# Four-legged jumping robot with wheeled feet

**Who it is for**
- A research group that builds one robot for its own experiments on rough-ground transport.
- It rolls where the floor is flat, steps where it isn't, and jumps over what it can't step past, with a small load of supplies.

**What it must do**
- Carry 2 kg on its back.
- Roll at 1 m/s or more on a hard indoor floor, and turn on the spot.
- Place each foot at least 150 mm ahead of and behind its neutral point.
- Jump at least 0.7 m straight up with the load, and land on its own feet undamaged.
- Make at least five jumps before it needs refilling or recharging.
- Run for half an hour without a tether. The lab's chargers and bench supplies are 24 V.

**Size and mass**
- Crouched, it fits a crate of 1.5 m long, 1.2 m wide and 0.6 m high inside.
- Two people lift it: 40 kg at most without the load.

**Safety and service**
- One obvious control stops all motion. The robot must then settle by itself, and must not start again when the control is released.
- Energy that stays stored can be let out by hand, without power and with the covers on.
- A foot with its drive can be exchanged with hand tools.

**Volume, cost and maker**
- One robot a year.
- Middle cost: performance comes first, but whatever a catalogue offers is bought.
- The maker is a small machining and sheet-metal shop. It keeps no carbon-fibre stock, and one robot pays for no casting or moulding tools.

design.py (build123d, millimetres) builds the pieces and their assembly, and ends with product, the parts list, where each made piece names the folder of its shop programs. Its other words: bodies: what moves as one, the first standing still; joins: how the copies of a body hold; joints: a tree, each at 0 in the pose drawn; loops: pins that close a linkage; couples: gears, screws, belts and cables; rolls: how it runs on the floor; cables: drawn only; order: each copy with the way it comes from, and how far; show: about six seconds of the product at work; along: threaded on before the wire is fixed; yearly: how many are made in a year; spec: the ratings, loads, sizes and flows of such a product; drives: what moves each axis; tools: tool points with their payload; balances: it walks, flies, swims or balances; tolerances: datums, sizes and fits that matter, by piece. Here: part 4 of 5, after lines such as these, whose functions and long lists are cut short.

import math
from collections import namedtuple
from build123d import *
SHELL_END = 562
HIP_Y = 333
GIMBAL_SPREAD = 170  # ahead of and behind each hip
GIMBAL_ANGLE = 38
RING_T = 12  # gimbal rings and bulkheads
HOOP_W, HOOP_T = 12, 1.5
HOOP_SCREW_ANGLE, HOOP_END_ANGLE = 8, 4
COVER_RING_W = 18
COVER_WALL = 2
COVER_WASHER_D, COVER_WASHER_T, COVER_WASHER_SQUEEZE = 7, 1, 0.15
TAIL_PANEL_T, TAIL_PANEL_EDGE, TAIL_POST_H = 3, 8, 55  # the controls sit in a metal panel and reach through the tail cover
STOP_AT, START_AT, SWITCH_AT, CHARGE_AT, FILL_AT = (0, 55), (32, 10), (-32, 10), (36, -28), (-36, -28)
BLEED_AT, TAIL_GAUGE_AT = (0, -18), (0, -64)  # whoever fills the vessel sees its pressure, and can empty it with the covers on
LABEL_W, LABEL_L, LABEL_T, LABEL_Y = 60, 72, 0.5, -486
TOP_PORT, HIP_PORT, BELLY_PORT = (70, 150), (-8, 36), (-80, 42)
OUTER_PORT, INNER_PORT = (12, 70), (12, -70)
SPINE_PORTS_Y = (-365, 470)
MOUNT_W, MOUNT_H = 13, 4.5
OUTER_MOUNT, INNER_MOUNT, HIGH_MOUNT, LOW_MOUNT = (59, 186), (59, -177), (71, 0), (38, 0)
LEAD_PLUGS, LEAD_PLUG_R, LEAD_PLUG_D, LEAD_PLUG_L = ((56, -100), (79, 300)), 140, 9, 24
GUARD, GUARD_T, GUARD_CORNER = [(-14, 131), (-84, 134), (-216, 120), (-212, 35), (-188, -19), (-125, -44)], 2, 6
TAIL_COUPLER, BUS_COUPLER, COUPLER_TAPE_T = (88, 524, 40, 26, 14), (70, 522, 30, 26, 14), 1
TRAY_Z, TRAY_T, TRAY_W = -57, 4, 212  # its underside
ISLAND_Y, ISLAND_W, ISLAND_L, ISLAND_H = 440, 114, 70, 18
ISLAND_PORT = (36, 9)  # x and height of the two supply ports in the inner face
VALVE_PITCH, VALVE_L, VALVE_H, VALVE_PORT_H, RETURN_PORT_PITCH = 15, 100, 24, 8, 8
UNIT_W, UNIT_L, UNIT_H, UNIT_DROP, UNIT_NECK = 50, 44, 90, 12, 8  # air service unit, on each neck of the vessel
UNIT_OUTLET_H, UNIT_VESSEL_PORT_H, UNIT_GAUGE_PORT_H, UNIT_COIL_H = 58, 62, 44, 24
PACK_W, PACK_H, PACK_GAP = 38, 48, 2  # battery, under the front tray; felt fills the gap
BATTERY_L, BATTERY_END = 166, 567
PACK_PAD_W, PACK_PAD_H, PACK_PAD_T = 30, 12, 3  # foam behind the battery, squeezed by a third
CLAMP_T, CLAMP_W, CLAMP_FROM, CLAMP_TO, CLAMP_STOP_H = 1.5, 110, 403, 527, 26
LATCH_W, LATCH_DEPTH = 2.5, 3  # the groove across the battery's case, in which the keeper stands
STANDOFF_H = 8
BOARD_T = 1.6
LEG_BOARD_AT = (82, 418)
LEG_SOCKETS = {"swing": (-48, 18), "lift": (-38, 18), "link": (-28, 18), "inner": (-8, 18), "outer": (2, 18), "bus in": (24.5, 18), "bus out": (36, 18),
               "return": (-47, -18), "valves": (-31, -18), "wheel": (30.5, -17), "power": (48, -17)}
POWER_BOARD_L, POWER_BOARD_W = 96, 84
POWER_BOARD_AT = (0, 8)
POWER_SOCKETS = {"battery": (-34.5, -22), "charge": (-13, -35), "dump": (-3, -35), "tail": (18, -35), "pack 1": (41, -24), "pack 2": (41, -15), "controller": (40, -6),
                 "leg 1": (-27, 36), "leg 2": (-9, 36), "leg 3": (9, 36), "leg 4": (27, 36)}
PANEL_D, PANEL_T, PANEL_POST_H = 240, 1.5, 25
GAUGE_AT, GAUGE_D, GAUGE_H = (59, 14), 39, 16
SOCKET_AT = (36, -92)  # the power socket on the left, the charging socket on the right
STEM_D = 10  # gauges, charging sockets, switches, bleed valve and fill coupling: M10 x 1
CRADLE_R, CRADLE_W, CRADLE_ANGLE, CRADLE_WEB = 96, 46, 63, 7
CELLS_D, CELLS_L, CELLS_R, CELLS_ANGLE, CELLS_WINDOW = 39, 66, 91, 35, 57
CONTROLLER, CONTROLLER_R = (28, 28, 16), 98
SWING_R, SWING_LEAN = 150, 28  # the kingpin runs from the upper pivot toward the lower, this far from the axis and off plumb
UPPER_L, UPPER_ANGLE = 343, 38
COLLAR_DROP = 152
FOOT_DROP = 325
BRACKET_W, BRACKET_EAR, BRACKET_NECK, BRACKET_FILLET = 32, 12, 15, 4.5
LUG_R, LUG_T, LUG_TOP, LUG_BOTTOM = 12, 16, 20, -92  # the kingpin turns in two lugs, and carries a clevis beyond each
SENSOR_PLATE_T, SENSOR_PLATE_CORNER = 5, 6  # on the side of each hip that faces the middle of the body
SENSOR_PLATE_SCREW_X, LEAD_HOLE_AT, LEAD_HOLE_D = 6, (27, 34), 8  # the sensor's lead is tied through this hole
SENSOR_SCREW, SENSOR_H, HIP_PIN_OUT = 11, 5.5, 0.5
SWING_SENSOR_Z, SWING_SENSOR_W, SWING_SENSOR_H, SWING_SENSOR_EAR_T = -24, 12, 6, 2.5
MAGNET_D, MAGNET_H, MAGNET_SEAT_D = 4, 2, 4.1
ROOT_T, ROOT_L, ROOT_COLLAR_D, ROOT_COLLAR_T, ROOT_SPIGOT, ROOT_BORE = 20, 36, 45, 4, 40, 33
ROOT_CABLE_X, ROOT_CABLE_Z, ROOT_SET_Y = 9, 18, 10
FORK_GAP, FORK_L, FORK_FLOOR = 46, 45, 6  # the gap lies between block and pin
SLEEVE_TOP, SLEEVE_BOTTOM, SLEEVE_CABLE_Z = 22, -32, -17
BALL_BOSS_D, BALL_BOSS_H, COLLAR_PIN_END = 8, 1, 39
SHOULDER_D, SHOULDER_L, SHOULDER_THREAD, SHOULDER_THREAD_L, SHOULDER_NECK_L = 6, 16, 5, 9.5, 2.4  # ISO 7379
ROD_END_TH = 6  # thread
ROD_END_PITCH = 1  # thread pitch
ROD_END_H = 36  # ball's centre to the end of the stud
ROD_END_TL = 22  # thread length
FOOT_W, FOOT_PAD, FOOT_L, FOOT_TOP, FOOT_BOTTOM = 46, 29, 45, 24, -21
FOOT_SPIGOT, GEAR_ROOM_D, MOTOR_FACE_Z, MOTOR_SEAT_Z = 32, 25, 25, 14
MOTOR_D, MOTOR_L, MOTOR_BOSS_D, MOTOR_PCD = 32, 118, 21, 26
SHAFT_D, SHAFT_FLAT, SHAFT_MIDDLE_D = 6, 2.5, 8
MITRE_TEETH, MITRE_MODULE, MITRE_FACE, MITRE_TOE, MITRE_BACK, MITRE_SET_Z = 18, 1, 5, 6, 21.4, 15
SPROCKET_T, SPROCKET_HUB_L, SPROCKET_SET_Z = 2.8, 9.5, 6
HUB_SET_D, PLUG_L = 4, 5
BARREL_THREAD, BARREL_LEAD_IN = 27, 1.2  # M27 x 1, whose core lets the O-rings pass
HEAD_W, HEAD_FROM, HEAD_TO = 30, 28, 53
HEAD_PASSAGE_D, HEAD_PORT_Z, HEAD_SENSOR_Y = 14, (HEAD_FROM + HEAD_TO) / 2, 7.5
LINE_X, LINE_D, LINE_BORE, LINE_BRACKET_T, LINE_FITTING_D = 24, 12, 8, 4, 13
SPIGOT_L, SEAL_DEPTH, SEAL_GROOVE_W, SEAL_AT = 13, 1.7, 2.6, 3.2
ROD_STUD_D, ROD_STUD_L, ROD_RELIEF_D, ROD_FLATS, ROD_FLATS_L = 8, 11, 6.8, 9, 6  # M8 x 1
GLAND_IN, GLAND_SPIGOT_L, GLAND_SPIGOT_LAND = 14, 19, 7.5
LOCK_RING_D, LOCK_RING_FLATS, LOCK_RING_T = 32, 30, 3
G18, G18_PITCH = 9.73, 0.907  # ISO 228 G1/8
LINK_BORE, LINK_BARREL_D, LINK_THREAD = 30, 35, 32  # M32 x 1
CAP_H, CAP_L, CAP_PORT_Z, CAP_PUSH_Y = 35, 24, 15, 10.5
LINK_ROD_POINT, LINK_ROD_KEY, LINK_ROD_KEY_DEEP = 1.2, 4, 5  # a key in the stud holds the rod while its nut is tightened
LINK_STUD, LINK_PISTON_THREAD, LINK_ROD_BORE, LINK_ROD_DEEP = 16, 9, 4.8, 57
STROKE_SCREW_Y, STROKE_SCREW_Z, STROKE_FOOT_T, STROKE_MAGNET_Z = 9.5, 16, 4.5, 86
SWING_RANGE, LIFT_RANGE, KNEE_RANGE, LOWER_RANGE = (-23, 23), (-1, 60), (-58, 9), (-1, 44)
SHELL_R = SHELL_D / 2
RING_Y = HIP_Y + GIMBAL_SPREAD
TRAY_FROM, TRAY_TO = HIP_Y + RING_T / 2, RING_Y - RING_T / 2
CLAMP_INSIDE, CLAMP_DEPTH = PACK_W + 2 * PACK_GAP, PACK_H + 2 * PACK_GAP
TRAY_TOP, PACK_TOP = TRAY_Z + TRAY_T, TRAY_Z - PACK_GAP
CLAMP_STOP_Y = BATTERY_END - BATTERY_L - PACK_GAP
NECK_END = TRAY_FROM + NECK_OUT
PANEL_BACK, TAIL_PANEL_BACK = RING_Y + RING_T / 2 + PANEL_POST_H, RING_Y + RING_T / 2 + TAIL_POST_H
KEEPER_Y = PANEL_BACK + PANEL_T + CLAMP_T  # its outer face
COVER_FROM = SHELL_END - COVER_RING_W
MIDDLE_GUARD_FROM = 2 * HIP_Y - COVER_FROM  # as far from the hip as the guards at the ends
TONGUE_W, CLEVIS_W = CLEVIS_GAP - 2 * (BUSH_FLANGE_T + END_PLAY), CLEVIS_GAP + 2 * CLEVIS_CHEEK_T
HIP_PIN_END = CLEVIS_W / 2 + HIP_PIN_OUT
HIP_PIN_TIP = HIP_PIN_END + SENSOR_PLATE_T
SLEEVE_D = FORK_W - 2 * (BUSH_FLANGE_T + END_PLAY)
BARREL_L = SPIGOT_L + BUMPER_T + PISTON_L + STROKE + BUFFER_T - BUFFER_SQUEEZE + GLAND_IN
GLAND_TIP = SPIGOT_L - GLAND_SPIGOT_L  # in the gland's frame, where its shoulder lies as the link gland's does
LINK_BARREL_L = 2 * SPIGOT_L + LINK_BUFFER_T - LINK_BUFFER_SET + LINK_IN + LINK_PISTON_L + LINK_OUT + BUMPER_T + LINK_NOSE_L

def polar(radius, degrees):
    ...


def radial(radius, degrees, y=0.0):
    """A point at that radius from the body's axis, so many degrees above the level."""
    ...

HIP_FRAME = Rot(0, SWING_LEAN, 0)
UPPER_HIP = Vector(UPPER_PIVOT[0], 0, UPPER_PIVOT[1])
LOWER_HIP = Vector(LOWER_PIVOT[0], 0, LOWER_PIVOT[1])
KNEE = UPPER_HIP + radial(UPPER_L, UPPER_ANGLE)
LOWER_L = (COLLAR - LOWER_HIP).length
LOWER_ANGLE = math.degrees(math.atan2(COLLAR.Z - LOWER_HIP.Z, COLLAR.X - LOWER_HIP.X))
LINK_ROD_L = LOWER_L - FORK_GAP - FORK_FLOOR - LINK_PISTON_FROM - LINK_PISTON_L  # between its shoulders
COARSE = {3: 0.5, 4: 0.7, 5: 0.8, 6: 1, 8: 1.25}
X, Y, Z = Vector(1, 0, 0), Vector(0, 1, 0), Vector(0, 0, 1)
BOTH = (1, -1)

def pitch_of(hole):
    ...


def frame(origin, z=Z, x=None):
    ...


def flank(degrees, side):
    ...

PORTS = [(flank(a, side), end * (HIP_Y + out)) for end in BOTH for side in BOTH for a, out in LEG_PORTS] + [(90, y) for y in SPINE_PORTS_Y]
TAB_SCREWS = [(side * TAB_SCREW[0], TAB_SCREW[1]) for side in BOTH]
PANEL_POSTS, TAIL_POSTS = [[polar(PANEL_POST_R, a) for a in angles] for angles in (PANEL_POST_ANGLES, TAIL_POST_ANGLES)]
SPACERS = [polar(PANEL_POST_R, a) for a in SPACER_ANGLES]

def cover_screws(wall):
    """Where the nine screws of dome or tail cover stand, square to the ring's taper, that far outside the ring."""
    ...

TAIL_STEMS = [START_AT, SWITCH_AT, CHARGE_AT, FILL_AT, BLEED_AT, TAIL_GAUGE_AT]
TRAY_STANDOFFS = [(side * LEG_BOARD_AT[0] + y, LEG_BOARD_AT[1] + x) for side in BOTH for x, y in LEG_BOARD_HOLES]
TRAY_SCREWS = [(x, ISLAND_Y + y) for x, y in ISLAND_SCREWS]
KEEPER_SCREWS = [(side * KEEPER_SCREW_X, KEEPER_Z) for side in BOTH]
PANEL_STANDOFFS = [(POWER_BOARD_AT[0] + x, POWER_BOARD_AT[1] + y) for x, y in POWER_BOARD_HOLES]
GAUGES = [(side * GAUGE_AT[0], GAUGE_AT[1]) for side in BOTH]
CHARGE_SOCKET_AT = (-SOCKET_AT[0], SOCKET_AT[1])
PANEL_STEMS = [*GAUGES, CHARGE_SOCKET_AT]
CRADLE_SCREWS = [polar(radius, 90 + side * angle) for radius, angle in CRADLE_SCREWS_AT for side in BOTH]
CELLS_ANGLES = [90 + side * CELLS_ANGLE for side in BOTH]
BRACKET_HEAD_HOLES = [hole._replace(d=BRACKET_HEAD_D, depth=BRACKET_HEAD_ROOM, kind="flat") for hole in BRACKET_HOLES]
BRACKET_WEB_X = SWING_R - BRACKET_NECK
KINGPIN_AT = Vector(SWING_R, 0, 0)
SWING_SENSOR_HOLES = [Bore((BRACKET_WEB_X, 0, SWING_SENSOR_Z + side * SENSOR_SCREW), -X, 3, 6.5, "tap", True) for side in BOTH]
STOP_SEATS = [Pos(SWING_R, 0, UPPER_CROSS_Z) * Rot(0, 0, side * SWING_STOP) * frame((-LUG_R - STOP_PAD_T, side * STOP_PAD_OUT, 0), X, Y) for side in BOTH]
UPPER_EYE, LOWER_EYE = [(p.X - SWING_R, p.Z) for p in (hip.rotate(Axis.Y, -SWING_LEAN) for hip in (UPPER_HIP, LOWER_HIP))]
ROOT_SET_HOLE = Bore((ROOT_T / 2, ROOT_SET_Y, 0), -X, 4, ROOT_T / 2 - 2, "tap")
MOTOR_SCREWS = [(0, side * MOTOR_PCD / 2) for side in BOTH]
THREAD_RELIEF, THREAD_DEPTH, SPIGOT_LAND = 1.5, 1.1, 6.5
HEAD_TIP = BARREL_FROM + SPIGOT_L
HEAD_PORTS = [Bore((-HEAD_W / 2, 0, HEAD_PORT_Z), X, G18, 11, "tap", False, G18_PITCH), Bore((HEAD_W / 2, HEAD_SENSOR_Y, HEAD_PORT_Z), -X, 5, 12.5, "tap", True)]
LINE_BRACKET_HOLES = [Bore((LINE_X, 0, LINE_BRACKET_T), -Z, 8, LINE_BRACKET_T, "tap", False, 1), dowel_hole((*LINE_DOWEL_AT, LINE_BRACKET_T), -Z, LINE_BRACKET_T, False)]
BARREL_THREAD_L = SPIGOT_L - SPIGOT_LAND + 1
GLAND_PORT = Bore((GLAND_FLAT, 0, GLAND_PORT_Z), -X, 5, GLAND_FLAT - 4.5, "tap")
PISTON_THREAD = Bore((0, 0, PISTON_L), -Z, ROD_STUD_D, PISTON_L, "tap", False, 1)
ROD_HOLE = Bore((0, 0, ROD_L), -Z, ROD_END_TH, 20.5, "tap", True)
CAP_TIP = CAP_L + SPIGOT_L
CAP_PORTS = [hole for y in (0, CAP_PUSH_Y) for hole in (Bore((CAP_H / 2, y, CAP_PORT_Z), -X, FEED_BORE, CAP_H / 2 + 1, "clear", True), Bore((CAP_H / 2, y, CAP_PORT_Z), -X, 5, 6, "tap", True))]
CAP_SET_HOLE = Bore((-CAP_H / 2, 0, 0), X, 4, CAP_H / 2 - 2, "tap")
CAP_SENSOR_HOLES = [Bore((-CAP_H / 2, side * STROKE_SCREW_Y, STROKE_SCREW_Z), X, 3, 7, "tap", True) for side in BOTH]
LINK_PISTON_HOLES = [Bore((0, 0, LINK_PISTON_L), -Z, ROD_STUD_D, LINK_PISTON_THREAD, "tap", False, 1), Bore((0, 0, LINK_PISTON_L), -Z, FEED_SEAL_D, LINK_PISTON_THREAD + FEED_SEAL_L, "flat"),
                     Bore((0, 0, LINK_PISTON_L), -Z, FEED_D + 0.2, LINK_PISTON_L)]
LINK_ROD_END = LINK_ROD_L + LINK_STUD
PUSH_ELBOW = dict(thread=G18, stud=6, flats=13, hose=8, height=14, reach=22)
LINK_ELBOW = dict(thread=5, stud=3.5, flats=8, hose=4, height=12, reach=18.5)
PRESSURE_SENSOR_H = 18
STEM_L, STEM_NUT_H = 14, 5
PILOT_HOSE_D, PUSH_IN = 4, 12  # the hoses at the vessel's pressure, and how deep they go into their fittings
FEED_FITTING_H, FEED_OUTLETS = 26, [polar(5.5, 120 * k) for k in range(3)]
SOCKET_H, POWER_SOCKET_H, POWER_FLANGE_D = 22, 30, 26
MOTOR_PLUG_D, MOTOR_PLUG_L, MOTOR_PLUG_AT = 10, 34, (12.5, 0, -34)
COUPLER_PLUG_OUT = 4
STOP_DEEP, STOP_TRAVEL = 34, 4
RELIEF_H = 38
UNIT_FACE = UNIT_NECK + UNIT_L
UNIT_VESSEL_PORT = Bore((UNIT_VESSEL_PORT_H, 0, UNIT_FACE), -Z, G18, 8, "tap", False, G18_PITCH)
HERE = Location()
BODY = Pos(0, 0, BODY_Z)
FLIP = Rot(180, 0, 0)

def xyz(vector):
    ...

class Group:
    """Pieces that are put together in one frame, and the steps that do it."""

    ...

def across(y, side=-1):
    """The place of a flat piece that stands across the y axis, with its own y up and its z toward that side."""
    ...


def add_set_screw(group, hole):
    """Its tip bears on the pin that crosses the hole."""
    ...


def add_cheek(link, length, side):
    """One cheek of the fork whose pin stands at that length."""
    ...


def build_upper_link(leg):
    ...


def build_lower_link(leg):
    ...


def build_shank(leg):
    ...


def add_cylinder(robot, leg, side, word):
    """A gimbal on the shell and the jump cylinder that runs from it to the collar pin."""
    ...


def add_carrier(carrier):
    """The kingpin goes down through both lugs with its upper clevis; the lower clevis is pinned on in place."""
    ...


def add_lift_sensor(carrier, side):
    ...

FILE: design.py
def add_leg(robot, name, end, side):
    """end: 1 at the rear, -1 at the front; side: 1 toward +x. Returns the groups that the cables run on."""
    leg = Group(name, BODY * Pos(0, end * HIP_Y, 0) * Rot(0, 0, 90 - 90 * side))
    leg.steps, bay = robot.steps, end * side  # the way from the hip to the near end of the body, along the leg's y
    swing, upper, knee = [f"{name} {word}" for word in ("swing", "lift", "knee")]
    mount = leg.part("hip", HIP_FRAME)
    mount.steps = robot.steps
    saddle = mount.part("bracket")
    bracket = saddle.add("Hip bracket")
    for z, way in ((LUG_TOP, Z), (LUG_BOTTOM, -Z)):
        saddle.drive_in("Swivel bush", [KINGPIN_AT + Z * z], way, 45, join=(bracket, "press"))
    saddle.add("Stop pad", STOP_SEATS, X, 40, join=(bracket, "glue"))
    saddle.add("Swing sensor", frame((BRACKET_WEB_X, 0, SWING_SENSOR_Z), X, Z), X, 30)
    saddle.drive_in("Button screw M3x8", [Vector(hole.at) + X * SWING_SENSOR_EAR_T for hole in SWING_SENSOR_HOLES], X, 35)
    mount.fit(saddle, X, 20)
    for hole in BRACKET_HEAD_HOLES:
        mount.drive_in("Cap screw M6x20", [hole.at + hole.along * hole.depth], -hole.along, 35)
    carrier = mount.part("carrier", Pos(KINGPIN_AT), swing)
    carrier.steps = robot.steps
    add_carrier(carrier)

    links = build_upper_link(leg), build_lower_link(leg)
    for link, hip, angle, body, hole in zip(links, (UPPER_HIP, LOWER_HIP), (UPPER_ANGLE, LOWER_ANGLE), (upper, f"{name} lower pivot"), (ROOT_SET_HOLE, CAP_SET_HOLE)):
        leg.fit(link, radial(1, angle - (20 if body == upper else 90)), 60)
        leg.body = link.body = body
        if body == upper:
            pin = leg.part("hip pin", frame(hip, -Y * bay))
            pin.add("Magnet", Pos(0, 0, HIP_PIN_TIP - MAGNET_H), Z, 10, join=(pin.add("Hip pin"), "glue"))
            leg.fit(pin, -Y * bay, HIP_PIN_END + HIP_PIN_TIP)
        else:
            leg.add("Link pin", frame(hip, Y * bay), Y * bay, 2 * HIP_PIN_END + 5)
        link.steps = robot.steps
        add_set_screw(link, hole)
    add_lift_sensor(carrier, -bay)

    shank = build_shank(leg)
    leg.fit(shank, path=[Y * (COLLAR_PIN_END - SLEEVE_D / 2 + 1), X * 60])
    for link, length, body in zip(links, (UPPER_L, LOWER_L), (upper, f"{name} link piston")):
        link.body = body
        add_cheek(link, length, -1)
    leg.body = knee
    cylinders = [add_cylinder(robot, leg, k * bay, word) for k, word in ((1, "outer"), (-1, "inner"))]

    mount.joint(swing, "hinge", "body", KINGPIN_AT, Z, SWING_RANGE)
    leg.joint(upper, "hinge", swing, UPPER_HIP, Y, LIFT_RANGE)
    leg.joint(knee, "hinge", upper, KNEE, Y, KNEE_RANGE)
    return leg, *links, shank, *cylinders


def build_bay(name, end):
    """Bulkhead, tray and both gimbal rings with all that they carry; the bay's y points out of the body."""
    bay = Group(name, BODY * Rot(0, 0, 90 - 90 * end))
    spacers, inner_y = [(-x, z) for x, z in SPACERS], HIP_Y - GIMBAL_SPREAD
    tray = bay.add("Tray", Pos(0, 0, TRAY_Z))
    bay.add("Clinch standoff", [Pos(x, y, TRAY_Z) for x, y in TRAY_STANDOFFS], -Z, 12, join=(tray, "press"))
    for ring, y, face, k in (("Bulkhead", HIP_Y, TRAY_FROM, 1), ("Gimbal ring", RING_Y, TRAY_TO, -1)):
        bay.drive_in("Clinch nut", [(x, face + k * TRAY_T, z) for x, z in TAB_SCREWS], Y * k, 5, join=(tray, "press"))
        bay.add(ring, across(y, 1), -Y * k, 20)
        bay.drive_in("Button screw M4x20", [(x, face - k * RING_T, z) for x, z in TAB_SCREWS], -Y * k, 25)
        if ring == "Bulkhead":
            bay.drive_in("Ring spacer", [(x, HIP_Y - RING_T / 2, z) for x, z in spacers], -Y, 20)
            bay.drive_in("Button screw M4x20", [(x, TRAY_FROM, z) for x, z in spacers], Y, 25)
    bay.add("Neck bush", frame((0, HIP_Y - RING_T / 2, 0), -Y), -Y, 20)
    island = bay.part("valve island", Pos(0, ISLAND_Y, TRAY_TOP))
    island.step([island.copy("Valve manifold"), *[island.copy("Valve" if k else "Return valve", Pos(k * VALVE_PITCH, 0, ISLAND_H)) for k in range(-3, 4)]])
    bay.fit(island, Z, 180)
    if end < 0:
        holder = bay.part("battery holder")
        clamp = holder.add("Pack clamp", Pos(0, 0, TRAY_Z))
        # The felt is laid into the clamp and on the tray as strips, and drawn as a closed band
        holder.add("Battery liner", Pos(0, (CLAMP_FROM + CLAMP_TO) / 2, PACK_TOP - PACK_H / 2), Y, CLAMP_TO - CLAMP_FROM, join=(clamp, "glue"))
        holder.add("Battery pad", frame((0, CLAMP_STOP_Y, TRAY_Z - CLAMP_DEPTH + CLAMP_STOP_H - PACK_PAD_H), Y, X), Z, 50, join=(clamp, "glue"))
        bay.fit(holder, Y, CLAMP_TO - CLAMP_FROM)
    bay.drive_in("Button screw M4x12", [(x, y, TRAY_Z - CLAMP_T * (end < 0)) for x, y in TRAY_SCREWS], -Z, 15)
    bay.add("Leg board", [leg_board_place(side) for side in BOTH], Z, 30)
    bay.drive_in("Button screw M3x8", [(x, y, TRAY_Z + STANDOFF_H + BOARD_T) for x, y in TRAY_STANDOFFS], Z, 10)
    bay.add("Gimbal ring", across(inner_y, 1), -Y, 20)
    bay.drive_in("Button screw M4x20", [(x, inner_y - RING_T / 2, z) for x, z in spacers], -Y, 25)
    return bay


def leg_board_place(side):
    return Pos(side * LEG_BOARD_AT[0], LEG_BOARD_AT[1], TRAY_Z + STANDOFF_H) * Rot(0, 0, -90 * side)


POWER_BOARD_PLACE = Pos(*POWER_BOARD_AT, PANEL_T - STANDOFF_H) * Rot(0, 180, 0)


def build_front_panel():
    front = Group("front panel", BODY * across(-PANEL_BACK))
    panel = front.add("Front panel")
    front.add("Clinch standoff", [Pos(x, y, PANEL_T) * FLIP for x, y in PANEL_STANDOFFS], Z, 12, join=(panel, "press"))
    front.drive_in("Clinch nut", [(x, y, 0) for x, y in KEEPER_SCREWS], -Z, 5, join=(panel, "press"))
    for name, points in (("Pressure gauge", GAUGES), ("Battery socket", [CHARGE_SOCKET_AT]), ("Power socket", [SOCKET_AT])):
        front.add(name, [Pos(x, y, PANEL_T) for x, y in points], Z, 20)
    front.add("Power socket nut", Pos(*SOCKET_AT, 0) * FLIP, -Z, 20)
    front.drive_in("Thin nut M10x1", [(x, y, 0) for x, y in PANEL_STEMS], -Z, 20)
    front.add("Power board", POWER_BOARD_PLACE, -Z, 20)
    front.drive_in("Button screw M3x8", [(x, y, PANEL_T - STANDOFF_H - BOARD_T) for x, y in PANEL_STANDOFFS], -Z, 10)
    front.add("Logic pack", [Rot(0, 0, angle) * frame((CELLS_R, 0, PANEL_T + CELLS_D / 2), Y) for angle in CELLS_ANGLES], Z, 40)
    front.add("Controller", Pos(0, CONTROLLER_R, PANEL_T), Z, 40)
    front.add("Cradle", Pos(0, 0, PANEL_T), Z, 50)
    front.drive_in("Tapping screw", [(x, y, 0) for x, y in CRADLE_SCREWS], -Z, 10)
    return front


TAIL_PANEL_FACE = TAIL_PANEL_BACK + TAIL_PANEL_T


def build_tail_panel():
    tail = Group("tail panel", BODY * across(TAIL_PANEL_BACK, 1))
    tail.add("Tail panel")
    for at, names in ((STOP_AT, ("Stop button body", "Stop button head")), (START_AT, ("Start button body", "Start button head")), (SWITCH_AT, ("Main switch body", "Main switch knob")),
                      (CHARGE_AT, ("Battery socket",)), (FILL_AT, ("Fill coupling",)), (BLEED_AT, ("Bleed valve body", "Bleed valve knob")), (TAIL_GAUGE_AT, ("Pressure gauge",))):
        tail.step([tail.copy(name, Pos(*at, TAIL_PANEL_T)) for name in names], Z, 20)
    tail.add("Stop button nut", Pos(*STOP_AT, 0) * FLIP, -Z, 15)
    tail.add("Stop button contacts", Pos(*STOP_AT, TAIL_PANEL_T), -Z, 15)
    tail.drive_in("Thin nut M10x1", [(x, y, 0) for x, y in TAIL_STEMS], -Z, 20)
    return tail


def on_shell(degrees, y, radius=SHELL_R):
    return frame(radial(radius, degrees, y), radial(1, degrees), radial(1, degrees + 90))


def mount_radius(mount):
    return SHELL_R + HOOP_T * (mount[1] == 0)


def guard_place(end, side, start, thickness):
    """The place of a flat piece at that end and side, which begins so far from the middle of the body."""
    return across(end * (start + thickness * (side != end)), side)


def build_robot():
    robot = Group("robot", BODY)
    shell = robot.add("Body shell")
    for angle, y in PORTS:
        robot.add("Grommet", on_shell(angle, y), radial(1, angle), 10, join=(shell, "glue"))
    for name, end in (("front bay", -1), ("rear bay", 1)):
        if end > 0:
            robot.add("Air vessel", frame((0, 0, 0), Y), Y, SHELL_END + NECK_END + 15)
        robot.fit(build_bay(name, end), Y * end, SHELL_END - HIP_Y + GIMBAL_SPREAD + RING_T)
        hoop = robot.add("Hoop", across(end * HIP_Y), Z, 30)
        for side in BOTH:
            angle = flank(HOOP_SCREW_ANGLE, side)
            robot.drive_in("Button screw M4x10", [radial(SHELL_R + HOOP_T, angle, end * HIP_Y)], radial(1, angle), 15)
            for mount in (OUTER_MOUNT, INNER_MOUNT, HIGH_MOUNT, LOW_MOUNT):
                angle, y = flank(mount[0], side), end * (HIP_Y + mount[1])
                robot.add("Tie mount", on_shell(angle, y, mount_radius(mount)), radial(1, angle), 10, join=(shell if mount[1] else hoop, "glue"))
    for end in BOTH:
        unit = robot.part(f"service unit {end:+}", frame((0, end * NECK_END, 0), Y * end, Z))
        unit.add("Air service unit")
        unit.add("Feed fitting" if end > 0 else "Relief valve", Pos(UNIT_VESSEL_PORT.at), Z, 10)
        robot.fit(unit, path=[Y * end * 11, Z * 12, Y * end * 240])
    robot.add("Direction label", across(LABEL_Y), Z, 10, join=(shell, "glue"))
    robot.add("Lead plug", [frame(radial(LEAD_PLUG_R, degrees, y - LEAD_PLUG_L / 2), Y) for degrees, y in LEAD_PLUGS], Z, 30)
    for name, (angle, y, *_) in (("Tail coupler", TAIL_COUPLER), ("Bus coupler", BUS_COUPLER)):
        robot.add(name, on_shell(angle, y) * Rot(0, 0, 180), radial(1, angle), 10, join=(shell, "glue"))
    legs = {(end, side): add_leg(robot, name, end, side) for name, end, side in LEGS}
    for groups in legs.values():  # once the motor's cable is plugged in
        shank = groups[3]
        shank.steps = robot.steps
        shank.add("Shank cap", Pos(0, 0, SLEEVE_TOP), Z, 15, join=(shank.pipe, "press"))

    for panel, post, posts, end, face in ((build_front_panel(), "Panel post", PANEL_POSTS, -1, PANEL_BACK + PANEL_T), (build_tail_panel(), "Tail post", TAIL_POSTS, 1, TAIL_PANEL_FACE)):
        robot.drive_in(post, [(x, end * (RING_Y + RING_T / 2), z) for x, z in posts], Y * end, 70)
        robot.fit(panel, Y * end, 60)
        robot.drive_in("Button screw M4x10", [(x, end * face, z) for x, z in posts], Y * end, 45)
    robot.add("Battery", Pos(0, -BATTERY_END, PACK_TOP) * Rot(0, 0, 180), -Y, BATTERY_L + 10)
    robot.add("Pack keeper", across(-PANEL_BACK - PANEL_T), path=[Z * 2 * LATCH_DEPTH, -Y * 40])
    robot.drive_in("Button screw M4x10", [(x, -KEEPER_Y, z) for x, z in KEEPER_SCREWS], -Y, 40)

    for name, end in (("Nose dome", -1), ("Tail cover", 1)):
        cover = Group(name.lower(), BODY * across(end * COVER_FROM, end))
        ring = robot.add("Cover ring", across(end * COVER_FROM, end), Y * end, 50, join=(shell, "glue"))
        for side in BOTH:
            out = radial(1, flank(GIMBAL_ANGLE, side))
            robot.add("End guard", guard_place(end, side, COVER_FROM - GUARD_T, GUARD_T), out, 30, join=(ring, "glue"))
            foot = robot.add("Guard foot", guard_place(end, side, MIDDLE_GUARD_FROM - COVER_RING_W, COVER_RING_W), out, 30, join=(shell, "glue"))
            robot.add("Middle guard", guard_place(end, side, MIDDLE_GUARD_FROM, GUARD_T), out, 30, join=(foot, "glue"))
        cover.steps = robot.steps
        cover.add(name, HERE, Z, 60)
        for at, normal in cover_screws(COVER_WALL):
            cover.drive_in("Cover washer", [at], normal, 10)
            cover.drive_in("Button screw M3x10", [at + normal * (COVER_WASHER_T - COVER_WASHER_SQUEEZE)], normal, 12)
    return robot, legs


LEGS = [("front left", -1, 1), ("front right", -1, -1), ("rear left", 1, 1), ("rear right", 1, -1)]
ROBOT, LEG_GROUPS = build_robot()


# ================================================================ Hoses and cables

CABLES = []
RED, NAVY, LEAD, DARK, AIR = "#b0202a plastic", "#22355c plastic", "#dcdcdc plastic", "black rubber", "#27496d plastic"
VALVE_TOP = TRAY_TOP + ISLAND_H + VALVE_H + VALVE_PORT_H
PLUG_H = 7  # over a board
POWER_PLUG_H, POWER_PLUG_OUT, POWER_PLUG_PITCH = 4.2, 10, 7.2  # XT60


def stop_at(group, point, way=None, body=None):
    return [body or group.body, group.point(point), *([group.way(Vector(way).normalized())] if way is not None else [])]


def cable(d, finish, *stops):
    CABLES.append({"d": d, "finish": finish, "through": list(stops)})


def leg_socket(end, side, name, way=-1):
    """On the board of the leg at that end and side; the cable comes down into it, or with way = 1 rises from it."""
    board = Group("board", BODY * Rot(0, 0, 90 - 90 * end) * leg_board_place(end * side))
    return stop_at(board, (*LEG_SOCKETS[name], BOARD_T + PLUG_H), Z * way)


def above(stop, height):
    return [stop[0], xyz(Vector(stop[1]) + Z * height)]


def power_socket(name, way=1):
    return stop_at(Group("board", BODY * across(-PANEL_BACK) * POWER_BOARD_PLACE), (*POWER_SOCKETS[name], BOARD_T + PLUG_H), Z * way)

def add_leg_lines(end, side, leg, upper, lower, shank, outer, inner):
    bay, swing = end * side, f"{leg.name} swing"

    def hip(u, v, z, way=None, body="body"):
        """u runs outward and v toward the near end of the body."""
        return stop_at(leg, (u, bay * v, z), way and (way[0], bay * way[1], way[2]), body)

    def kingpin(u, v, z, way=None, body="body"):
        at = radial(SWING_R + u, -SWING_LEAN) + radial(z, 90 - SWING_LEAN)
        return hip(at.X, v, at.Z, way and tuple(way), body)

    def shell(r, degrees, v, way=None):
        u, z = polar(r, degrees)
        return hip(u, v, z, way)

    def inward(port, dv=0.0, up=0.0):
        """Through a grommet, so far off its middle."""
        degrees, v = port
        return [hip(p.X, v + dv, p.Z, tuple(-radial(1, degrees))) for p in (radial(r, degrees) + radial(up, degrees + 90) for r in (SHELL_R + 3, SHELL_R - 6))]

    def valve(k):
        return hip(k * VALVE_PITCH, ISLAND_Y - HIP_Y, VALVE_TOP, (0, 0, -1))

    def return_valve(k):
        """Each leg has one half of it."""
        port = hip(0, ISLAND_Y - HIP_Y + bay * (k + 0.5) * RETURN_PORT_PITCH, VALVE_TOP, (0, 0, -1))
        return [above(port, 16), port]

    def tied(mount, d, way):
        return shell(mount_radius(mount) + MOUNT_H + d / 2, *mount, (0, way, 0))

    def socket(name):
        return leg_socket(end, side, name)

    def push_port(cylinder):
        return stop_at(cylinder, Vector(-HEAD_W / 2 - PUSH_ELBOW["height"], 0, HEAD_PORT_Z) + cylinder.to_hip * PUSH_ELBOW["reach"], cylinder.to_hip)

    def return_port(cylinder):
        return [stop_at(cylinder, (LINE_X, 0, HEAD_TO), -Z), stop_at(cylinder, (LINE_X, 0, HEAD_FROM + 6), -Z), stop_at(cylinder, Vector(LINE_X, 0, 12) + cylinder.to_hip * 32, cylinder.to_hip - X / 2)]

    def pressure_lead(cylinder):
        return [stop_at(cylinder, (HEAD_W / 2 + PRESSURE_SENSOR_H, HEAD_SENSOR_Y, HEAD_PORT_Z), X), stop_at(cylinder, (52, HEAD_SENSOR_Y, 20), -Z)]

    # Jump cylinders: 8 mm to push, 4 mm to return
    cable(8, AIR, push_port(outer), shell(166, 22, 84), *inward(OUTER_PORT, 2.6), hip(72, 92, 28), valve(3))
    cable(8, AIR, push_port(inner), shell(166, 22, -84), *inward(INNER_PORT, 0, 1.6), hip(90, -42, 26, (0, 1, 0.2)), hip(84, 10, 40), hip(76, 48, 50), hip(48, 88, 42), valve(2))
    cable(4, RED, *return_port(outer), shell(158, 26, 82), *inward(OUTER_PORT, -3.6, 2.2), hip(70, 76, 40), hip(22, 98 + 10 * bay, 36), *return_valve(2))
    cable(4, RED, *return_port(inner), shell(148, 34, -70), tied(LOW_MOUNT, 4, 1), shell(148, 22, 48), *inward(OUTER_PORT, -3.6, -2.2), hip(72, 72, 18), hip(22, 94 + 8 * bay, 28), *return_valve(1))
    # Link piston: a valve of its own pulls it in, and the return air pushes it out
    for y, dv, inside in ((0, -2.4, [hip(32, 76, 28), valve(1)]), (CAP_PUSH_Y, 2.4, [hip(28, 84, 20), *return_valve(0)])):
        mouth = (CAP_H / 2 + LINK_ELBOW["height"], y, CAP_PORT_Z - LINK_ELBOW["reach"])
        cable(4, AIR, stop_at(lower, mouth, -Z, f"{leg.name} lower pivot"), hip(14, 18 + 2 * dv, -196), hip(22, 38 + 2 * dv, -155), *inward(BELLY_PORT, dv),
              hip(23, 46 + dv, -56), hip(33, 51 + dv, -12), *inside)
    # Pressure sensors
    cable(3, LEAD, *pressure_lead(outer), shell(166, 55, 190), shell(144, 58, 203), tied(OUTER_MOUNT, 3, -1), shell(140, 65, 164), *inward(TOP_PORT, 0, -2),
          shell(96, 62, 140), above(socket("outer"), 50), socket("outer"))
    cable(3, LEAD, *pressure_lead(inner), shell(166, 55, -190), shell(146, 58, -202), tied(INNER_MOUNT, 3, 1), shell(134, 64, -80), tied(HIGH_MOUNT, 3, 1), shell(132, 74, 80), shell(141, 73, 134),
          *inward(TOP_PORT, 0, 2), shell(92, 64, 140), above(socket("inner"), 50), socket("inner"))
    # Angle sensors of lift and swing, and stroke sensor of the link piston
    face = -CLEVIS_W / 2 - SENSOR_PLATE_T - SENSOR_H / 2
    cable(2.5, DARK, kingpin(UPPER_EYE[0], face, UPPER_EYE[1] - 7.5, radial(1, -90 - SWING_LEAN), swing), kingpin(LEAD_HOLE_AT[0] - LEAD_HOLE_D, face - 2, LEAD_HOLE_AT[1], None, swing),
          kingpin(20, -56, 36, None, swing), kingpin(0, -68, 66), *inward(INNER_PORT, 0, -4.2), hip(94, -44, 16, (0, 1, 0.2)), hip(94, 10, 26), above(socket("lift"), 22), socket("lift"))
    seat = SWING_SENSOR_H / 2 - BRACKET_NECK
    cable(2.5, DARK, kingpin(seat, SWING_SENSOR_W / 2, SWING_SENSOR_Z, (0, 1, 0)), kingpin(seat - 3, 28, SWING_SENSOR_Z + 6), kingpin(-21, 36, 4),
          kingpin(-19, 36, 32), *inward(HIP_PORT, 0, -4), above(socket("swing"), 18), socket("swing"))
    cable(2.5, DARK, stop_at(lower, (-CAP_H / 2 - STROKE_FOOT_T - 2, 0, STROKE_SCREW_Z - 7), -Z, f"{leg.name} lower pivot"), hip(44, 12, -248, None, swing), hip(28, 36, -214, None, swing),
          hip(29, 42, -160), *inward(BELLY_PORT, 0, 4), hip(30, 46, -84), hip(28, 46, -56), hip(42, 44, -16), above(socket("link"), 26), socket("link"))
    # Wheel motor and encoder. The cable is threaded from the board outward, and lies in a slack coil in the upper tube, which gives the knee 80, and in a free loop at the hip.
    # It arches over the knee pin to its round plug. With the shank's cap out, a finger draws the plug out by this arch, and a coil in the motor's lead gives 80 for that.
    plug = Vector(MOTOR_PLUG_AT)
    coil = [stop_at(upper, (*polar(12, 90 * k), UPPER_L - FORK_GAP - FORK_L - 5 - 16 * k)) for k in range(10)]
    lead_coil = [stop_at(shank, (*polar(plug.X, 90 * k), 24 - COLLAR_DROP + 9.5 * k)) for k in range(1, 8)]
    start, middle, end_of_plug = [stop_at(shank, plug + Z * k * MOTOR_PLUG_L / 2, Z) for k in range(3)]
    cable(5, DARK, stop_at(shank, (0, 0, MOTOR_FACE_Z + MOTOR_L - FOOT_TOP - FOOT_DROP), Z), stop_at(shank, (plug.X, 0, -COLLAR_DROP), Z), *lead_coil, start, middle)
    cable(5, DARK, middle, end_of_plug, stop_at(shank, (0, 0, 14), -X), stop_at(shank, (-plug.X, 0, 0), -Z), stop_at(shank, (-SLEEVE_D / 2 + 4, 0, SLEEVE_CABLE_Z + 1), -X - Z * 0.6),
          stop_at(upper, (0, 0, UPPER_L - FORK_GAP - FORK_FLOOR / 2), -Z), *coil,
          stop_at(upper, (ROOT_CABLE_X, 0, ROOT_L + ROOT_SPIGOT - 10), -Z), stop_at(upper, (ROOT_CABLE_X + 1, 0, ROOT_L - ROOT_COLLAR_T), -Z), stop_at(upper, (26, 0, 12), X - Z / 3),
          hip(152, 18, 30, None, swing), hip(156, 38, 8), *inward(HIP_PORT, -2, 1.5), above(socket("wheel"), 24), socket("wheel"))
    # Six coils of the three 5/3 valves, and one of the return valve
    for name, d, k in (("valves", 4, bay), ("return", 3, -bay)):
        start, entry = leg_socket(end, side, name, 1), hip(ISLAND_W / 2 - 2.4, ISLAND_Y - HIP_Y + k * (ISLAND_L / 2 - 15), TRAY_TOP + ISLAND_H, (0, 0, -1))
        cable(d, DARK, start, above(entry, 22), entry)


def add_body_lines():
    def at(x, y, z, way=None):
        return stop_at(ROBOT, (x, y, z), way)

    def over(r, degrees, y):
        return at(*radial(r, degrees, y))

    def spine(y, x, dy, way):
        return [at(x, y + dy, SHELL_R + dz, Z * way) for dz in (-6, 3)[::way]]

    def panel(x, y, depth, way):
        return at(x, -PANEL_BACK + depth, y, Y * way)

    def tail(spot, depth, way):
        return at(-spot[0], TAIL_PANEL_FACE - depth, spot[1], Y * way)

    def unit(end, x, z, out=0.0, way=1):
        """On the outer face of an air service unit."""
        return at(x, end * (NECK_END + UNIT_FACE + out), z, Y * end * way)

    def slack(x, z=62):
        """A spare turn behind the front panel, so that this is wired outside the tube."""
        return [at(x + k, -ISLAND_Y - 26 + polar(22, 90 * k - 90)[0], z + polar(22, 90 * k - 90)[1]) for k in range(5)]

    def coupler(sizes, side, way):
        """At the plug on that side."""
        degrees, y, width, length, height = sizes
        mouth = radial(SHELL_R + height / 2, degrees, y - length / 2 - COUPLER_PLUG_OUT) + radial(side * width / 4, degrees - 90)
        return at(*mouth, Y * way)

    def spare_turn(side):
        """Each red lead lies in a loop on the tail, so that the rear bay can be drawn out."""
        return [over(133 + 1.5 * k, flank(76 - polar(18, 60 * k)[0], side), 400 + 10 * side + polar(36, 60 * k)[1]) for k in range(7)]

    front, rear = SPINE_PORTS_Y
    # Fill coupling, tail gauge and bleed valve reach the vessel through the rear unit's hollow bolt, ahead of its shut-off, by polyamide hoses for 25 bar
    for spot, (up, aside), bow in zip((FILL_AT, TAIL_GAUGE_AT, BLEED_AT), FEED_OUTLETS, ((34, 30), (14, 6), (-22, 22))):
        cable(PILOT_HOSE_D, AIR, *[tail(spot, STEM_L - deep, -1) for deep in (PUSH_IN, 0)], at(bow[0], 496, bow[1]),
              *[unit(1, aside, UNIT_VESSEL_PORT_H + up, FEED_FITTING_H - deep, -1) for deep in (0, PUSH_IN)])
    # Each air service unit feeds its island through two short hoses
    for end in BOTH:
        for side in BOTH:
            cable(10, AIR, at(side * UNIT_W / 2, end * (NECK_END + UNIT_NECK + UNIT_L / 2), UNIT_OUTLET_H, X * side), at(side * 60, end * 368, 24, -Z), at(side * 47, end * 367, -18),
                  at(side * ISLAND_PORT[0], end * (ISLAND_Y - ISLAND_L / 2), TRAY_TOP + ISLAND_PORT[1], Y * end))
    # The gauges of the vessel and of the working pressure
    for side, start in ((-1, unit(-1, 0, UNIT_VESSEL_PORT_H, RELIEF_H)), (1, unit(-1, 0, UNIT_GAUGE_PORT_H))):
        cable(PILOT_HOSE_D, AIR, start, *slack(side * 54 - 2, 52)[::-1], *[panel(side * GAUGE_AT[0], GAUGE_AT[1], STEM_L - PANEL_T - deep, -1) for deep in (0, PUSH_IN)])
    # 24 V: a core of 2.5 mm2 for each pole runs from the battery to the power socket, and from there to the plug at the edge of the power board
    x, z = SOCKET_AT
    inlet = Group("board", BODY * across(-PANEL_BACK) * POWER_BOARD_PLACE * Pos(-POWER_BOARD_L / 2, POWER_SOCKETS["battery"][1], BOARD_T + POWER_PLUG_H))
    for k, finish in zip(BOTH, (DARK, NAVY)):
        cable(4, finish, at(PACK_W / 2, 14 - BATTERY_END + 3 * k, z + 26, X), at(x + 4 + 3 * k, -BATTERY_END - 2, z + 28, -Y), at(x + 3 * k, -BATTERY_END - 18, z + 14, -Z), panel(x + 3 * k, z, -PANEL_T - POWER_SOCKET_H, 1))
        cable(4, finish, panel(x, z + 3 * k, STEM_L - PANEL_T, 1), at(58, -508, -80 + 4 * k), at(84 + 3 * k, -516, -46),
              *[stop_at(inlet, (-out, k * POWER_PLUG_PITCH / 2, 0), X) for out in (POWER_PLUG_OUT, 0)])
    # The battery's charging lead goes by the other socket
    cable(4, DARK, at(-PACK_W / 2, 20 - BATTERY_END, z + 26, -X), at(-x - 2, 4 - BATTERY_END, z + 28, -Y), at(-x, -BATTERY_END - 10, z + 14, -Z), panel(-x, z, -PANEL_T - SOCKET_H, 1))
    cable(4, RED, panel(-x, z, STEM_L - PANEL_T, 1), at(-56, -506, -84), at(-62, -504, -60, Z), at(-46, -503, -36), power_socket("charge", -1))
    # The four leg boards
    for side in BOTH:
        cable(4, RED, power_socket("leg 1" if side > 0 else "leg 4"), *slack(side * 42 - 2), above(leg_socket(-1, side, "power"), 45), leg_socket(-1, side, "power"))
        runs = [[power_socket("leg 2" if side > 0 else "leg 3"), *slack(side * 22 - 2), at(side * 14, -420, 82), at(side * 3, front - 16, 97), *spine(front, side * 2.4, -1.8, 1),
                 over(146, 90 - side * 6, front + 30), over(140, flank(64, side), -220)],
                [over(146, flank(78, side), -20), over(142, flank(76, side), 90), over(144, flank(66, side), 180)],
                [*spare_turn(side), over(146, flank(80, side), rear - 14), *spine(rear, side * 2.4, 1.8, -1), at(side * 40, rear - 12, 70), above(leg_socket(1, side, "power"), 45),
                 leg_socket(1, side, "power")]]
        stops = runs[0]
        for (degrees, y), run in zip(LEAD_PLUGS, runs[1:]):
            if side > 0:
                start, middle, end = [at(*radial(LEAD_PLUG_R, degrees, y + k * LEAD_PLUG_L / 2), Y) for k in (-1, 0, 1)]
                cable(4, RED, *stops, start, middle)
                stops = [middle, end, *run]
            else:
                stops += [over(LEAD_PLUG_R, flank(degrees, side), y), *run]
        cable(4, RED, *stops)
    # The tail cable ends on the stop button; short leads go on from there to the other controls and to the rear dump valve
    along_top = [(142, 94, front + 24), (130, 92, -300), (129.5, 91, -275), (129, 87, -180), (129, 84, -70), (129, 88, 160), (131, 90, HIP_Y)]
    cable(6, DARK, power_socket("tail"), at(-30, -486, 6), *slack(-34, 58)[1:], at(-20, -420, 90), *spine(front, -1.2, 3.4, 1), *[over(r, a + 2, y) for r, a, y in along_top], over(129, 98, rear - 10),
          coupler(TAIL_COUPLER, -1, 1))
    cable(6, DARK, coupler(TAIL_COUPLER, 1, -1), over(136, 83, rear + 16), over(143, 87, rear - 2), *spine(rear, -1.2, -3.4, -1), at(-2, rear + 20, 76), tail(STOP_AT, STOP_DEEP, 1))
    for spot in (START_AT, SWITCH_AT, CHARGE_AT):
        side = -math.copysign(1, spot[0])
        cable(3, DARK, at(side * 8, TAIL_PANEL_FACE - STOP_DEEP + 6, STOP_AT[1], X * side), at(side * 30, TAIL_PANEL_FACE - STOP_DEEP - 2, spot[1] + 20), tail(spot, STEM_L, 1))
    cable(3, DARK, at(0, TAIL_PANEL_FACE - STOP_DEEP, STOP_AT[1] - 7, -Y), at(-8, 470, 46), unit(1, -16, UNIT_COIL_H, way=-1))
    cable(3, DARK, power_socket("dump"), at(8, -486, 8), *slack(10, 56)[1:], at(14, -430, 40), unit(-1, 16, UNIT_COIL_H, way=-1))
    # Logic supply and bus: both packs to the power board, from there to the controller, and the leg boards in a row
    for angle, name in zip(CELLS_ANGLES, ("pack 1", "pack 2")):
        x, z = polar(CRADLE_R, angle)
        cable(3, DARK, panel(x, z, -PANEL_T - 1, 1), at(0.4 * x - 30, 34 - PANEL_BACK, 40), power_socket(name, -1))
    cable(3, DARK, panel(0, CRADLE_R + 1, -PANEL_T, 1), at(-24, 32 - PANEL_BACK, 60), power_socket("controller", -1))
    cable(3, DARK, panel(0, CRADLE_R - 3.5, -PANEL_T, 1), at(20, -500, 70), *slack(30), above(leg_socket(-1, 1, "bus in"), 55), leg_socket(-1, 1, "bus in"))
    for end in BOTH:
        cable(3, DARK, leg_socket(end, 1, "bus out", 1), at(66, end * 412, 62), at(0, end * 408, 88), at(-66, end * 412, 62), leg_socket(end, -1, "bus in"))
    cable(3, DARK, leg_socket(-1, -1, "bus out", 1), at(-62, -400, 62), at(-10, front - 4, 98), *spine(front, 4, 2.6, 1), *[over(r - 1, a - 1, y) for r, a, y in along_top], over(128, 66, rear - 30),
          over(129, 63, rear + 14), coupler(BUS_COUPLER, 1, 1))
    cable(3, DARK, coupler(BUS_COUPLER, -1, -1), over(133, 78, rear + 8), over(139, 84, rear - 6), *spine(rear, 4, -2.6, -1), at(50, 430, 76), above(leg_socket(1, 1, "bus in"), 55), leg_socket(1, 1, "bus in"))


for (END, SIDE), GROUPS in LEG_GROUPS.items():
    add_leg_lines(END, SIDE, *GROUPS)
add_body_lines()


# ================================================================ Product

def made(name, material, finish, **words):
    return {name: {"folder": name.lower().replace(" ", "_"), "material": material, "finish": finish, **words}}


def bought(name, what, finish=None, material=None, grams=None, **words):
    return {name: {"bought": what, **{key: value for key, value in (("finish", finish), ("material", material), ("grams", grams)) if value}, **words}}


def thread(male, d, pitch, start, end):
    start, end = [xyz(Vector(0, 0, p) if isinstance(p, (int, float)) else Vector(p)) for p in (start, end)]
    return {"male": male, "d": d, "pitch": pitch, "from": start, "to": end}


def tapped(*holes):
    return [thread(False, hole.d, pitch_of(hole), hole.at, Vector(hole.at) + hole.along * hole.depth) for hole in holes if hole.kind == "tap"]


def spigot_thread(d, tip, way, length=SPIGOT_L, land_l=SPIGOT_LAND):
    return thread(True, d, 1, tip + way * land_l, tip + way * (length - THREAD_RELIEF))


def barrel_threads(d, length):
    return [thread(False, d, 1, 0, BARREL_THREAD_L), thread(False, d, 1, length, length - BARREL_THREAD_L)]


ALLOY, STRONG_ALLOY, SHEET_ALLOY, PIN_STEEL, SHAFT_STEEL = "aluminium 6061-T6", "aluminium 7075-T6", "aluminium 5052-H32", "alloy steel 42CrMo4", "steel C45"
STAINLESS = "stainless steel 304"
CARBON = "phenolic laminate"
LEG_TUBE = STRONG_ALLOY
BRIGHT, BLACK, GLOSS, BLUE, SLATE, WHITE = "aluminium", "blackened steel", "#1d2024 anodised aluminium", "#1f8fd0 anodised aluminium", "#3c4650 anodised aluminium", "white plastic"
MATT = "#85888b anodised aluminium"
GEAR_MOTOR = "planetary gear motor 32 mm, 24 V, 60 W, 33:1, 210 rpm, 2.1 N m, encoder"
# Each 5/3 valve fills, holds or vents one chamber, and its residual-pressure release lets that blow down into the supply when this is dumped.
# The twin return valve has a regulator of its own, set to 3 bar, and rests open to the air.
ISLAND = "valve island with six 5/3 solenoid valves and a twin 3/2 valve, 24 V 1 W coils, 800 l/min"
ROD_END = "rod end M6, male, right-hand, bore 6, 6 kN"
BLEED_VALVE = "bleed valve, 25 bar, M10 x 1 bulkhead with 4 mm push-in"
POWER_SOCKET = "keyed panel socket with its plug, 2 poles, 30 A, M21 x 1"
START_BUTTON, MAIN_SWITCH = "push button M10 x 1, 1 NO 24 V 2 A", "rotary on-off switch M10 x 1, 2 poles, 24 V 3 A"
STOP_BUTTON = "mushroom emergency stop switch for a 16 mm hole, latching, 2 NC 24 V 3 A"
STEM_THREAD = [thread(True, STEM_D, 1, 0, -STEM_L)]
PORT_THREAD = [thread(True, G18, G18_PITCH, 0, -6)]
SET_SCREW_THREAD = lambda r, z: [thread(False, HUB_SET_D, COARSE[HUB_SET_D], (r, 0, z), (SHAFT_D / 2, 0, z))]

PIECES = {
    **made("Body shell", CARBON, "#2a3038 plastic"),
    **made("Gimbal ring", ALLOY, BRIGHT),
    **made("Bulkhead", ALLOY, BRIGHT),
    **made("Ring spacer", ALLOY, BRIGHT),
    **made("Hoop", SHEET_ALLOY, BRIGHT),
    **made("Direction label", "PET", WHITE),
    **made("Cover ring", "acrylic", "clear"),
    **made("Nose dome", "PC", "clear"),
    **made("Tail cover", "PC", "clear"),
    **made("End guard", "PC", "#b4c2d4 frosted clear"),
    **made("Middle guard", "PC", "#b4c2d4 frosted clear"),
    **made("Guard foot", "acrylic", "clear"),
    **made("Tray", SHEET_ALLOY, BRIGHT),
    **made("Pack clamp", SHEET_ALLOY, BRIGHT),
    **made("Front panel", SHEET_ALLOY, "#3a3d3c anodised aluminium"),
    **made("Pack keeper", SHEET_ALLOY, "#3a3d3c anodised aluminium"),
    **made("Tail panel", SHEET_ALLOY, "#3a3d3c anodised aluminium"),
    **made("Cradle", "PA12", WHITE),
    **made("Leg board", "FR4", "green plastic"),
    **made("Power board", "FR4", "green plastic"),
    **made("Hip bracket", ALLOY, MATT),
    **made("Stop pad", "rubber NBR", "black rubber"),
    **made("Upper clevis", STRONG_ALLOY, BRIGHT),
    **made("Lower clevis", STRONG_ALLOY, MATT),
    **made("Kingpin", PIN_STEEL, "chrome"),
    **made("Sensor plate", ALLOY, "#7f93a3 anodised aluminium"),
    **made("Hip pin", STAINLESS, "steel"),  # it carries a magnet that lies across its end, which plain steel would short
    **made("Link pin", PIN_STEEL, BLACK),
    **made("Upper tube", LEG_TUBE, GLOSS),
    **made("Lower tube", LEG_TUBE, GLOSS),
    **made("Shank tube", LEG_TUBE, GLOSS),
    **made("Link root", ALLOY, BRIGHT),
    **made("Fork block", ALLOY, BRIGHT),
    **made("Rod block", ALLOY, BRIGHT),
    **made("Fork cheek", STRONG_ALLOY, BRIGHT),
    **made("Knee sleeve", ALLOY, BRIGHT),
    **made("Shank collar", ALLOY, BRIGHT),
    **made("Knee pin", STAINLESS, "steel"),
    **made("Collar pin", PIN_STEEL, BLACK),
    **made("Foot block", ALLOY, BRIGHT),
    **made("Foot socket", ALLOY, BRIGHT),
    **made("Foot plate", STRONG_ALLOY, BRIGHT),
    **made("Chain guard", "PA12", "black plastic"),
    **made("Countershaft", SHAFT_STEEL, BLACK),
    **made("Wheel axle", SHAFT_STEEL, BLACK),
    **made("Wheel hub", ALLOY, BRIGHT),
    **made("Gimbal base", STRONG_ALLOY, BRIGHT),
    **made("Gimbal yoke", STRONG_ALLOY, BRIGHT),
    **made("Gimbal pin", PIN_STEEL, BLACK),
    **made("Cylinder head", ALLOY, BRIGHT, threads=[spigot_thread(BARREL_THREAD, HEAD_TIP, -1), *tapped(*HEAD_PORTS)]),
    **made("Line bracket", ALLOY, BRIGHT, threads=tapped(*LINE_BRACKET_HOLES)),
    **made("Cylinder barrel", ALLOY, BLUE, threads=barrel_threads(BARREL_THREAD, BARREL_L)),
    **made("Cylinder gland", ALLOY, SLATE, threads=[spigot_thread(BARREL_THREAD, GLAND_TIP, 1, GLAND_SPIGOT_L, GLAND_SPIGOT_LAND), *tapped(GLAND_PORT)]),
    **made("Gland lock ring", ALLOY, SLATE, threads=[thread(False, BARREL_THREAD, 1, 0, LOCK_RING_T)]),
    **made("Cylinder piston", ALLOY, BRIGHT, threads=tapped(PISTON_THREAD)),
    **made("Piston rod", SHAFT_STEEL, "chrome", threads=[thread(True, ROD_STUD_D, 1, -ROD_STUD_L, -THREAD_RELIEF), *tapped(ROD_HOLE)]),
    **made("Bumper", "rubber NBR", "black rubber"),
    **made("Link cap", ALLOY, BRIGHT, threads=[spigot_thread(LINK_THREAD, CAP_TIP, -1), *tapped(*CAP_PORTS, CAP_SET_HOLE, *CAP_SENSOR_HOLES)]),
    **made("Link barrel", ALLOY, "grey aluminium", threads=barrel_threads(LINK_THREAD, LINK_BARREL_L)),
    **made("Link gland", ALLOY, "grey aluminium", threads=[spigot_thread(LINK_THREAD, 0, 1)]),
    **made("Link piston", ALLOY, BRIGHT, threads=tapped(*LINK_PISTON_HOLES)),
    **made("Link rod", SHAFT_STEEL, "chrome", threads=[thread(True, 8, 1, LINK_ROD_POINT - LINK_PISTON_THREAD, -THREAD_RELIEF), thread(True, 8, 1.25, LINK_ROD_L + 2, LINK_ROD_END)]),
    **made("Feed tube", STAINLESS, "steel"),
    **made("Guide bush", "phenolic laminate", "brown plastic"),

    **{f"Button screw {size}": {"bought": f"ISO7380 {size}", "finish": BLACK} for size in ("M3x8", "M3x10", "M4x10", "M4x12", "M4x14", "M4x20", "M6x10")},
    **{f"Cap screw {size}": {"bought": f"ISO4762 {size}", "finish": BLACK} for size in ("M3x16", "M5x20", "M6x20")},
    **{f"Set screw {size}": {"bought": f"ISO4026 {size}", "finish": BLACK} for size in ("M4x4", "M4x6")},
    **{f"O-ring {size}": {"bought": f"ORING {size}", "material": "rubber NBR"} for size in ("4x1.8", "21.5x2", "26.5x2")},
    **{f"Dowel {size}": {"bought": f"ISO2338 {size}"} for size in ("3x4", "3x10", "5x24")},
    **{f"Bearing {size} {ring} ring": {"bought": f"BEARING {size}"} for size in (686, 6900) for ring in ("inner", "outer")},
    **bought("Dowel 6x20", "hardened dowel pin 6 m6 x 20, steel, ISO 8734", "ground steel", "hardened steel, 60 HRC", 4.44),
    **bought("Tapping screw", "TAPPING 2.9x9.5"),
    **bought("Thin nut M6", "ISO4035 M6"),
    **bought("Thin nut M10x1", "ISO4035 M10x1"),
    **bought("Lock nut M8", "ISO7040 M8"),
    **bought("Clinch nut", "CLINCH M4"),
    **bought("Clinch standoff", "STANDOFF M3x8"),
    **bought("Magnet", "MAGNET 4x2"),  # magnetised across its diameter in the hip pins, and along its axis in kingpins and lower tubes
    **bought("Panel post", "male-female hexagon standoff M4 x 25 + 8, 7 across flats, brass", "brass", "brass", 8, threads=[thread(True, 4, 0.7, 0, -8), thread(False, 4, 0.7, PANEL_POST_H, PANEL_POST_H - 11)]),
    **bought("Tail post", "male-female hexagon standoff M4 x 55 + 8, 7 across flats, brass", "brass", "brass", 19, threads=[thread(True, 4, 0.7, 0, -8), thread(False, 4, 0.7, TAIL_POST_H, TAIL_POST_H - 11)]),
    **bought("Shoulder screw", "shoulder screw 6 x 16, M5, ISO 7379, 12.9", BLACK, "alloy steel 12.9", 7.3, threads=[thread(True, SHOULDER_THREAD, COARSE[SHOULDER_THREAD], -SHOULDER_NECK_L, -SHOULDER_THREAD_L)]),
    **bought("Post washer", "large or penny washer M6, 20 x 1.5, zinc steel", "zinc steel", "steel", 3.32),
    **bought("Cheek bush", "flanged composite bush 12 x 14 x 7, flange 20", "steel", "steel", 3.35),
    **bought("Swivel bush", "flanged composite bush 16 x 18 x 17, flange 24", "steel", "steel", 8.29),
    **bought("Piston seal", "double-acting pneumatic lip seal 25 x 19 x 2.5, low-friction NBR, greased", "black rubber", "rubber NBR", 0.6),
    **bought("Guide ring", "split piston guide ring 25 x 22 x 4, filled PTFE", "brown plastic", "PTFE", 1, flexible=True),
    **bought("Buffer", "hollow bump stop 23 x 13 x 24, cellular polyurethane, 600 kg/m3", "#d8c9a0 rubber", "polyurethane foam rubber", 4),
    **bought("Link buffer", "hollow bump stop 28 x 8 x 28, cellular polyurethane, 650 kg/m3", "#d8c9a0 rubber", "polyurethane foam rubber", 10.3),
    **bought("Ear clamp", "stepless ear clamp 13.3, band 7 x 0.6, stainless steel", "steel", "stainless steel", 1.9),
    **bought("Tie mount", "self-adhesive cable tie mount 13 x 13", WHITE, "pa6", 0.4),  # the ties are left off
    **bought("Lead plug", "in-line plug and socket, 2 poles, 10 A", "#8db8e0 plastic", "pa6", 4),
    **bought("Tail coupler", "self-adhesive cable coupler with two keyed plugs, 10 poles, 3 A each", "#d8bf98 plastic", "pa6", 12),
    **bought("Bus coupler", "self-adhesive cable coupler with two keyed plugs, 4 poles, screened", "#6f7a82 plastic", "pa6", 8),
    **bought("Motor plug", "round in-line plug and socket 10 mm, 8 poles, 3 A each", "black plastic", "pa6", 8),
    **bought("Pin bush", "flanged plain bush 8 x 10 x 5.5, flange 15, plastic", "dark grey plastic", "filled pa6 with solid lubricant", 0.37),
    **bought("Rod bush", "sintered bronze bush 10 x 14 x 8", "bronze", "sintered bronze", 4),
    **bought("Rod seal", "pneumatic rod seal 10 x 14 x 3.5, NBR u-cup", "black rubber", "rubber NBR", 0.3),
    **bought("Grommet", "rubber sleeve grommet for an 18 mm hole, bore 14, one flange", "black rubber", "rubber", 0.8),
    **bought("Knee grommet", "rubber sleeve grommet for a 14 mm hole, bore 11", "black rubber", "rubber", 0.4),
    **bought("Foot plug", "rubber blanking plug for a 6 mm hole", "black rubber", "rubber", 0.2),
    **bought("Shank cap", "rubber push-in cap for a bore of 37, flange 44", "black rubber", "rubber", 5),
    **bought("Cover washer", "rubber washer 3.2 x 7 x 1", "black rubber", "rubber EPDM", 0.04),
    **bought("Neck bush", "flanged rubber bush 29 x 36 x 16", "black rubber", "rubber", 9),
    **bought("Rod end eye", ROD_END, "zinc steel", "zinc steel", 13.6, threads=[thread(True, ROD_END_TH, ROD_END_PITCH, -ROD_END_H, ROD_END_TL - ROD_END_H)]),
    **bought("Rod end ball", ROD_END, "chrome", "bearing steel", 5.4),
    **bought("Angle sensor", "magnetic angle sensor, 5 V, 12 bit, analogue output, with lead", "black plastic", "pa6", 4),
    **bought("Swing sensor", "linear magnetic position sensor, 10 mm, 5 V, analogue output, with lead", "black plastic", "pa6", 3),
    **bought("Stroke sensor", "linear magnetic position sensor, 50 mm, 5 V, analogue output, with lead", "black plastic", "pa6", 12),
    **bought("Pressure sensor", "pressure sensor 0 to 10 bar, 5 V, M5, with lead", "steel", "stainless steel", 6, threads=[thread(True, 5, 0.8, 0, -4.5)]),
    **bought("Push elbow", "push-in elbow G1/8 for 8 mm tube", WHITE, "pbt", 9, threads=[thread(True, G18, G18_PITCH, 0, -PUSH_ELBOW["stud"])]),
    **bought("Link elbow", "push-in elbow M5 for 4 mm tube", WHITE, "pbt", 3, threads=[thread(True, 5, 0.8, 0, -LINK_ELBOW["stud"])]),
    **bought("Line union", "bulkhead union M8 x 1, 4 mm push-in to 8 mm barb", WHITE, "acetal", 4, threads=[thread(True, 8, 1, 0, -LINE_BRACKET_T)]),
    **bought("Line elbow", "swivelling hose elbow M5 with 8 mm barb", WHITE, "acetal", 3, threads=[thread(True, 5, 0.8, 0, -3.5)]),
    **bought("Amber line", "polyurethane air hose 12 x 8, 10 bar", "#d29a4a plastic", "TPU", 17, flexible=True, tube=LINE_D),
    **bought("Gear motor", GEAR_MOTOR, "steel", "steel", 390, threads=[thread(False, 3, 0.5, (x, y, 0), (x, y, 6.5)) for x, y in MOTOR_SCREWS]),
    **bought("Gear motor shaft", GEAR_MOTOR, "steel", "steel", 8),
    **bought("Mitre gear", "mitre gear, module 1, 18 teeth, bore 6, hardened steel", BLACK, "hardened steel", 15, threads=SET_SCREW_THREAD(7, MITRE_SET_Z)),
    **bought("Sprocket", "sprocket 04C, 12 teeth, bore 6", "zinc steel", "steel", 19, threads=SET_SCREW_THREAD(7.5, SPROCKET_SET_Z)),
    **bought("Chain", "roller chain 04C-1, simplex, 42 pitches", BLACK, "steel", 37),
    **bought("Tyre", "foam-filled rubber tyre 116 x 42 for a 60 mm rim", "black rubber", "rubber", 170),
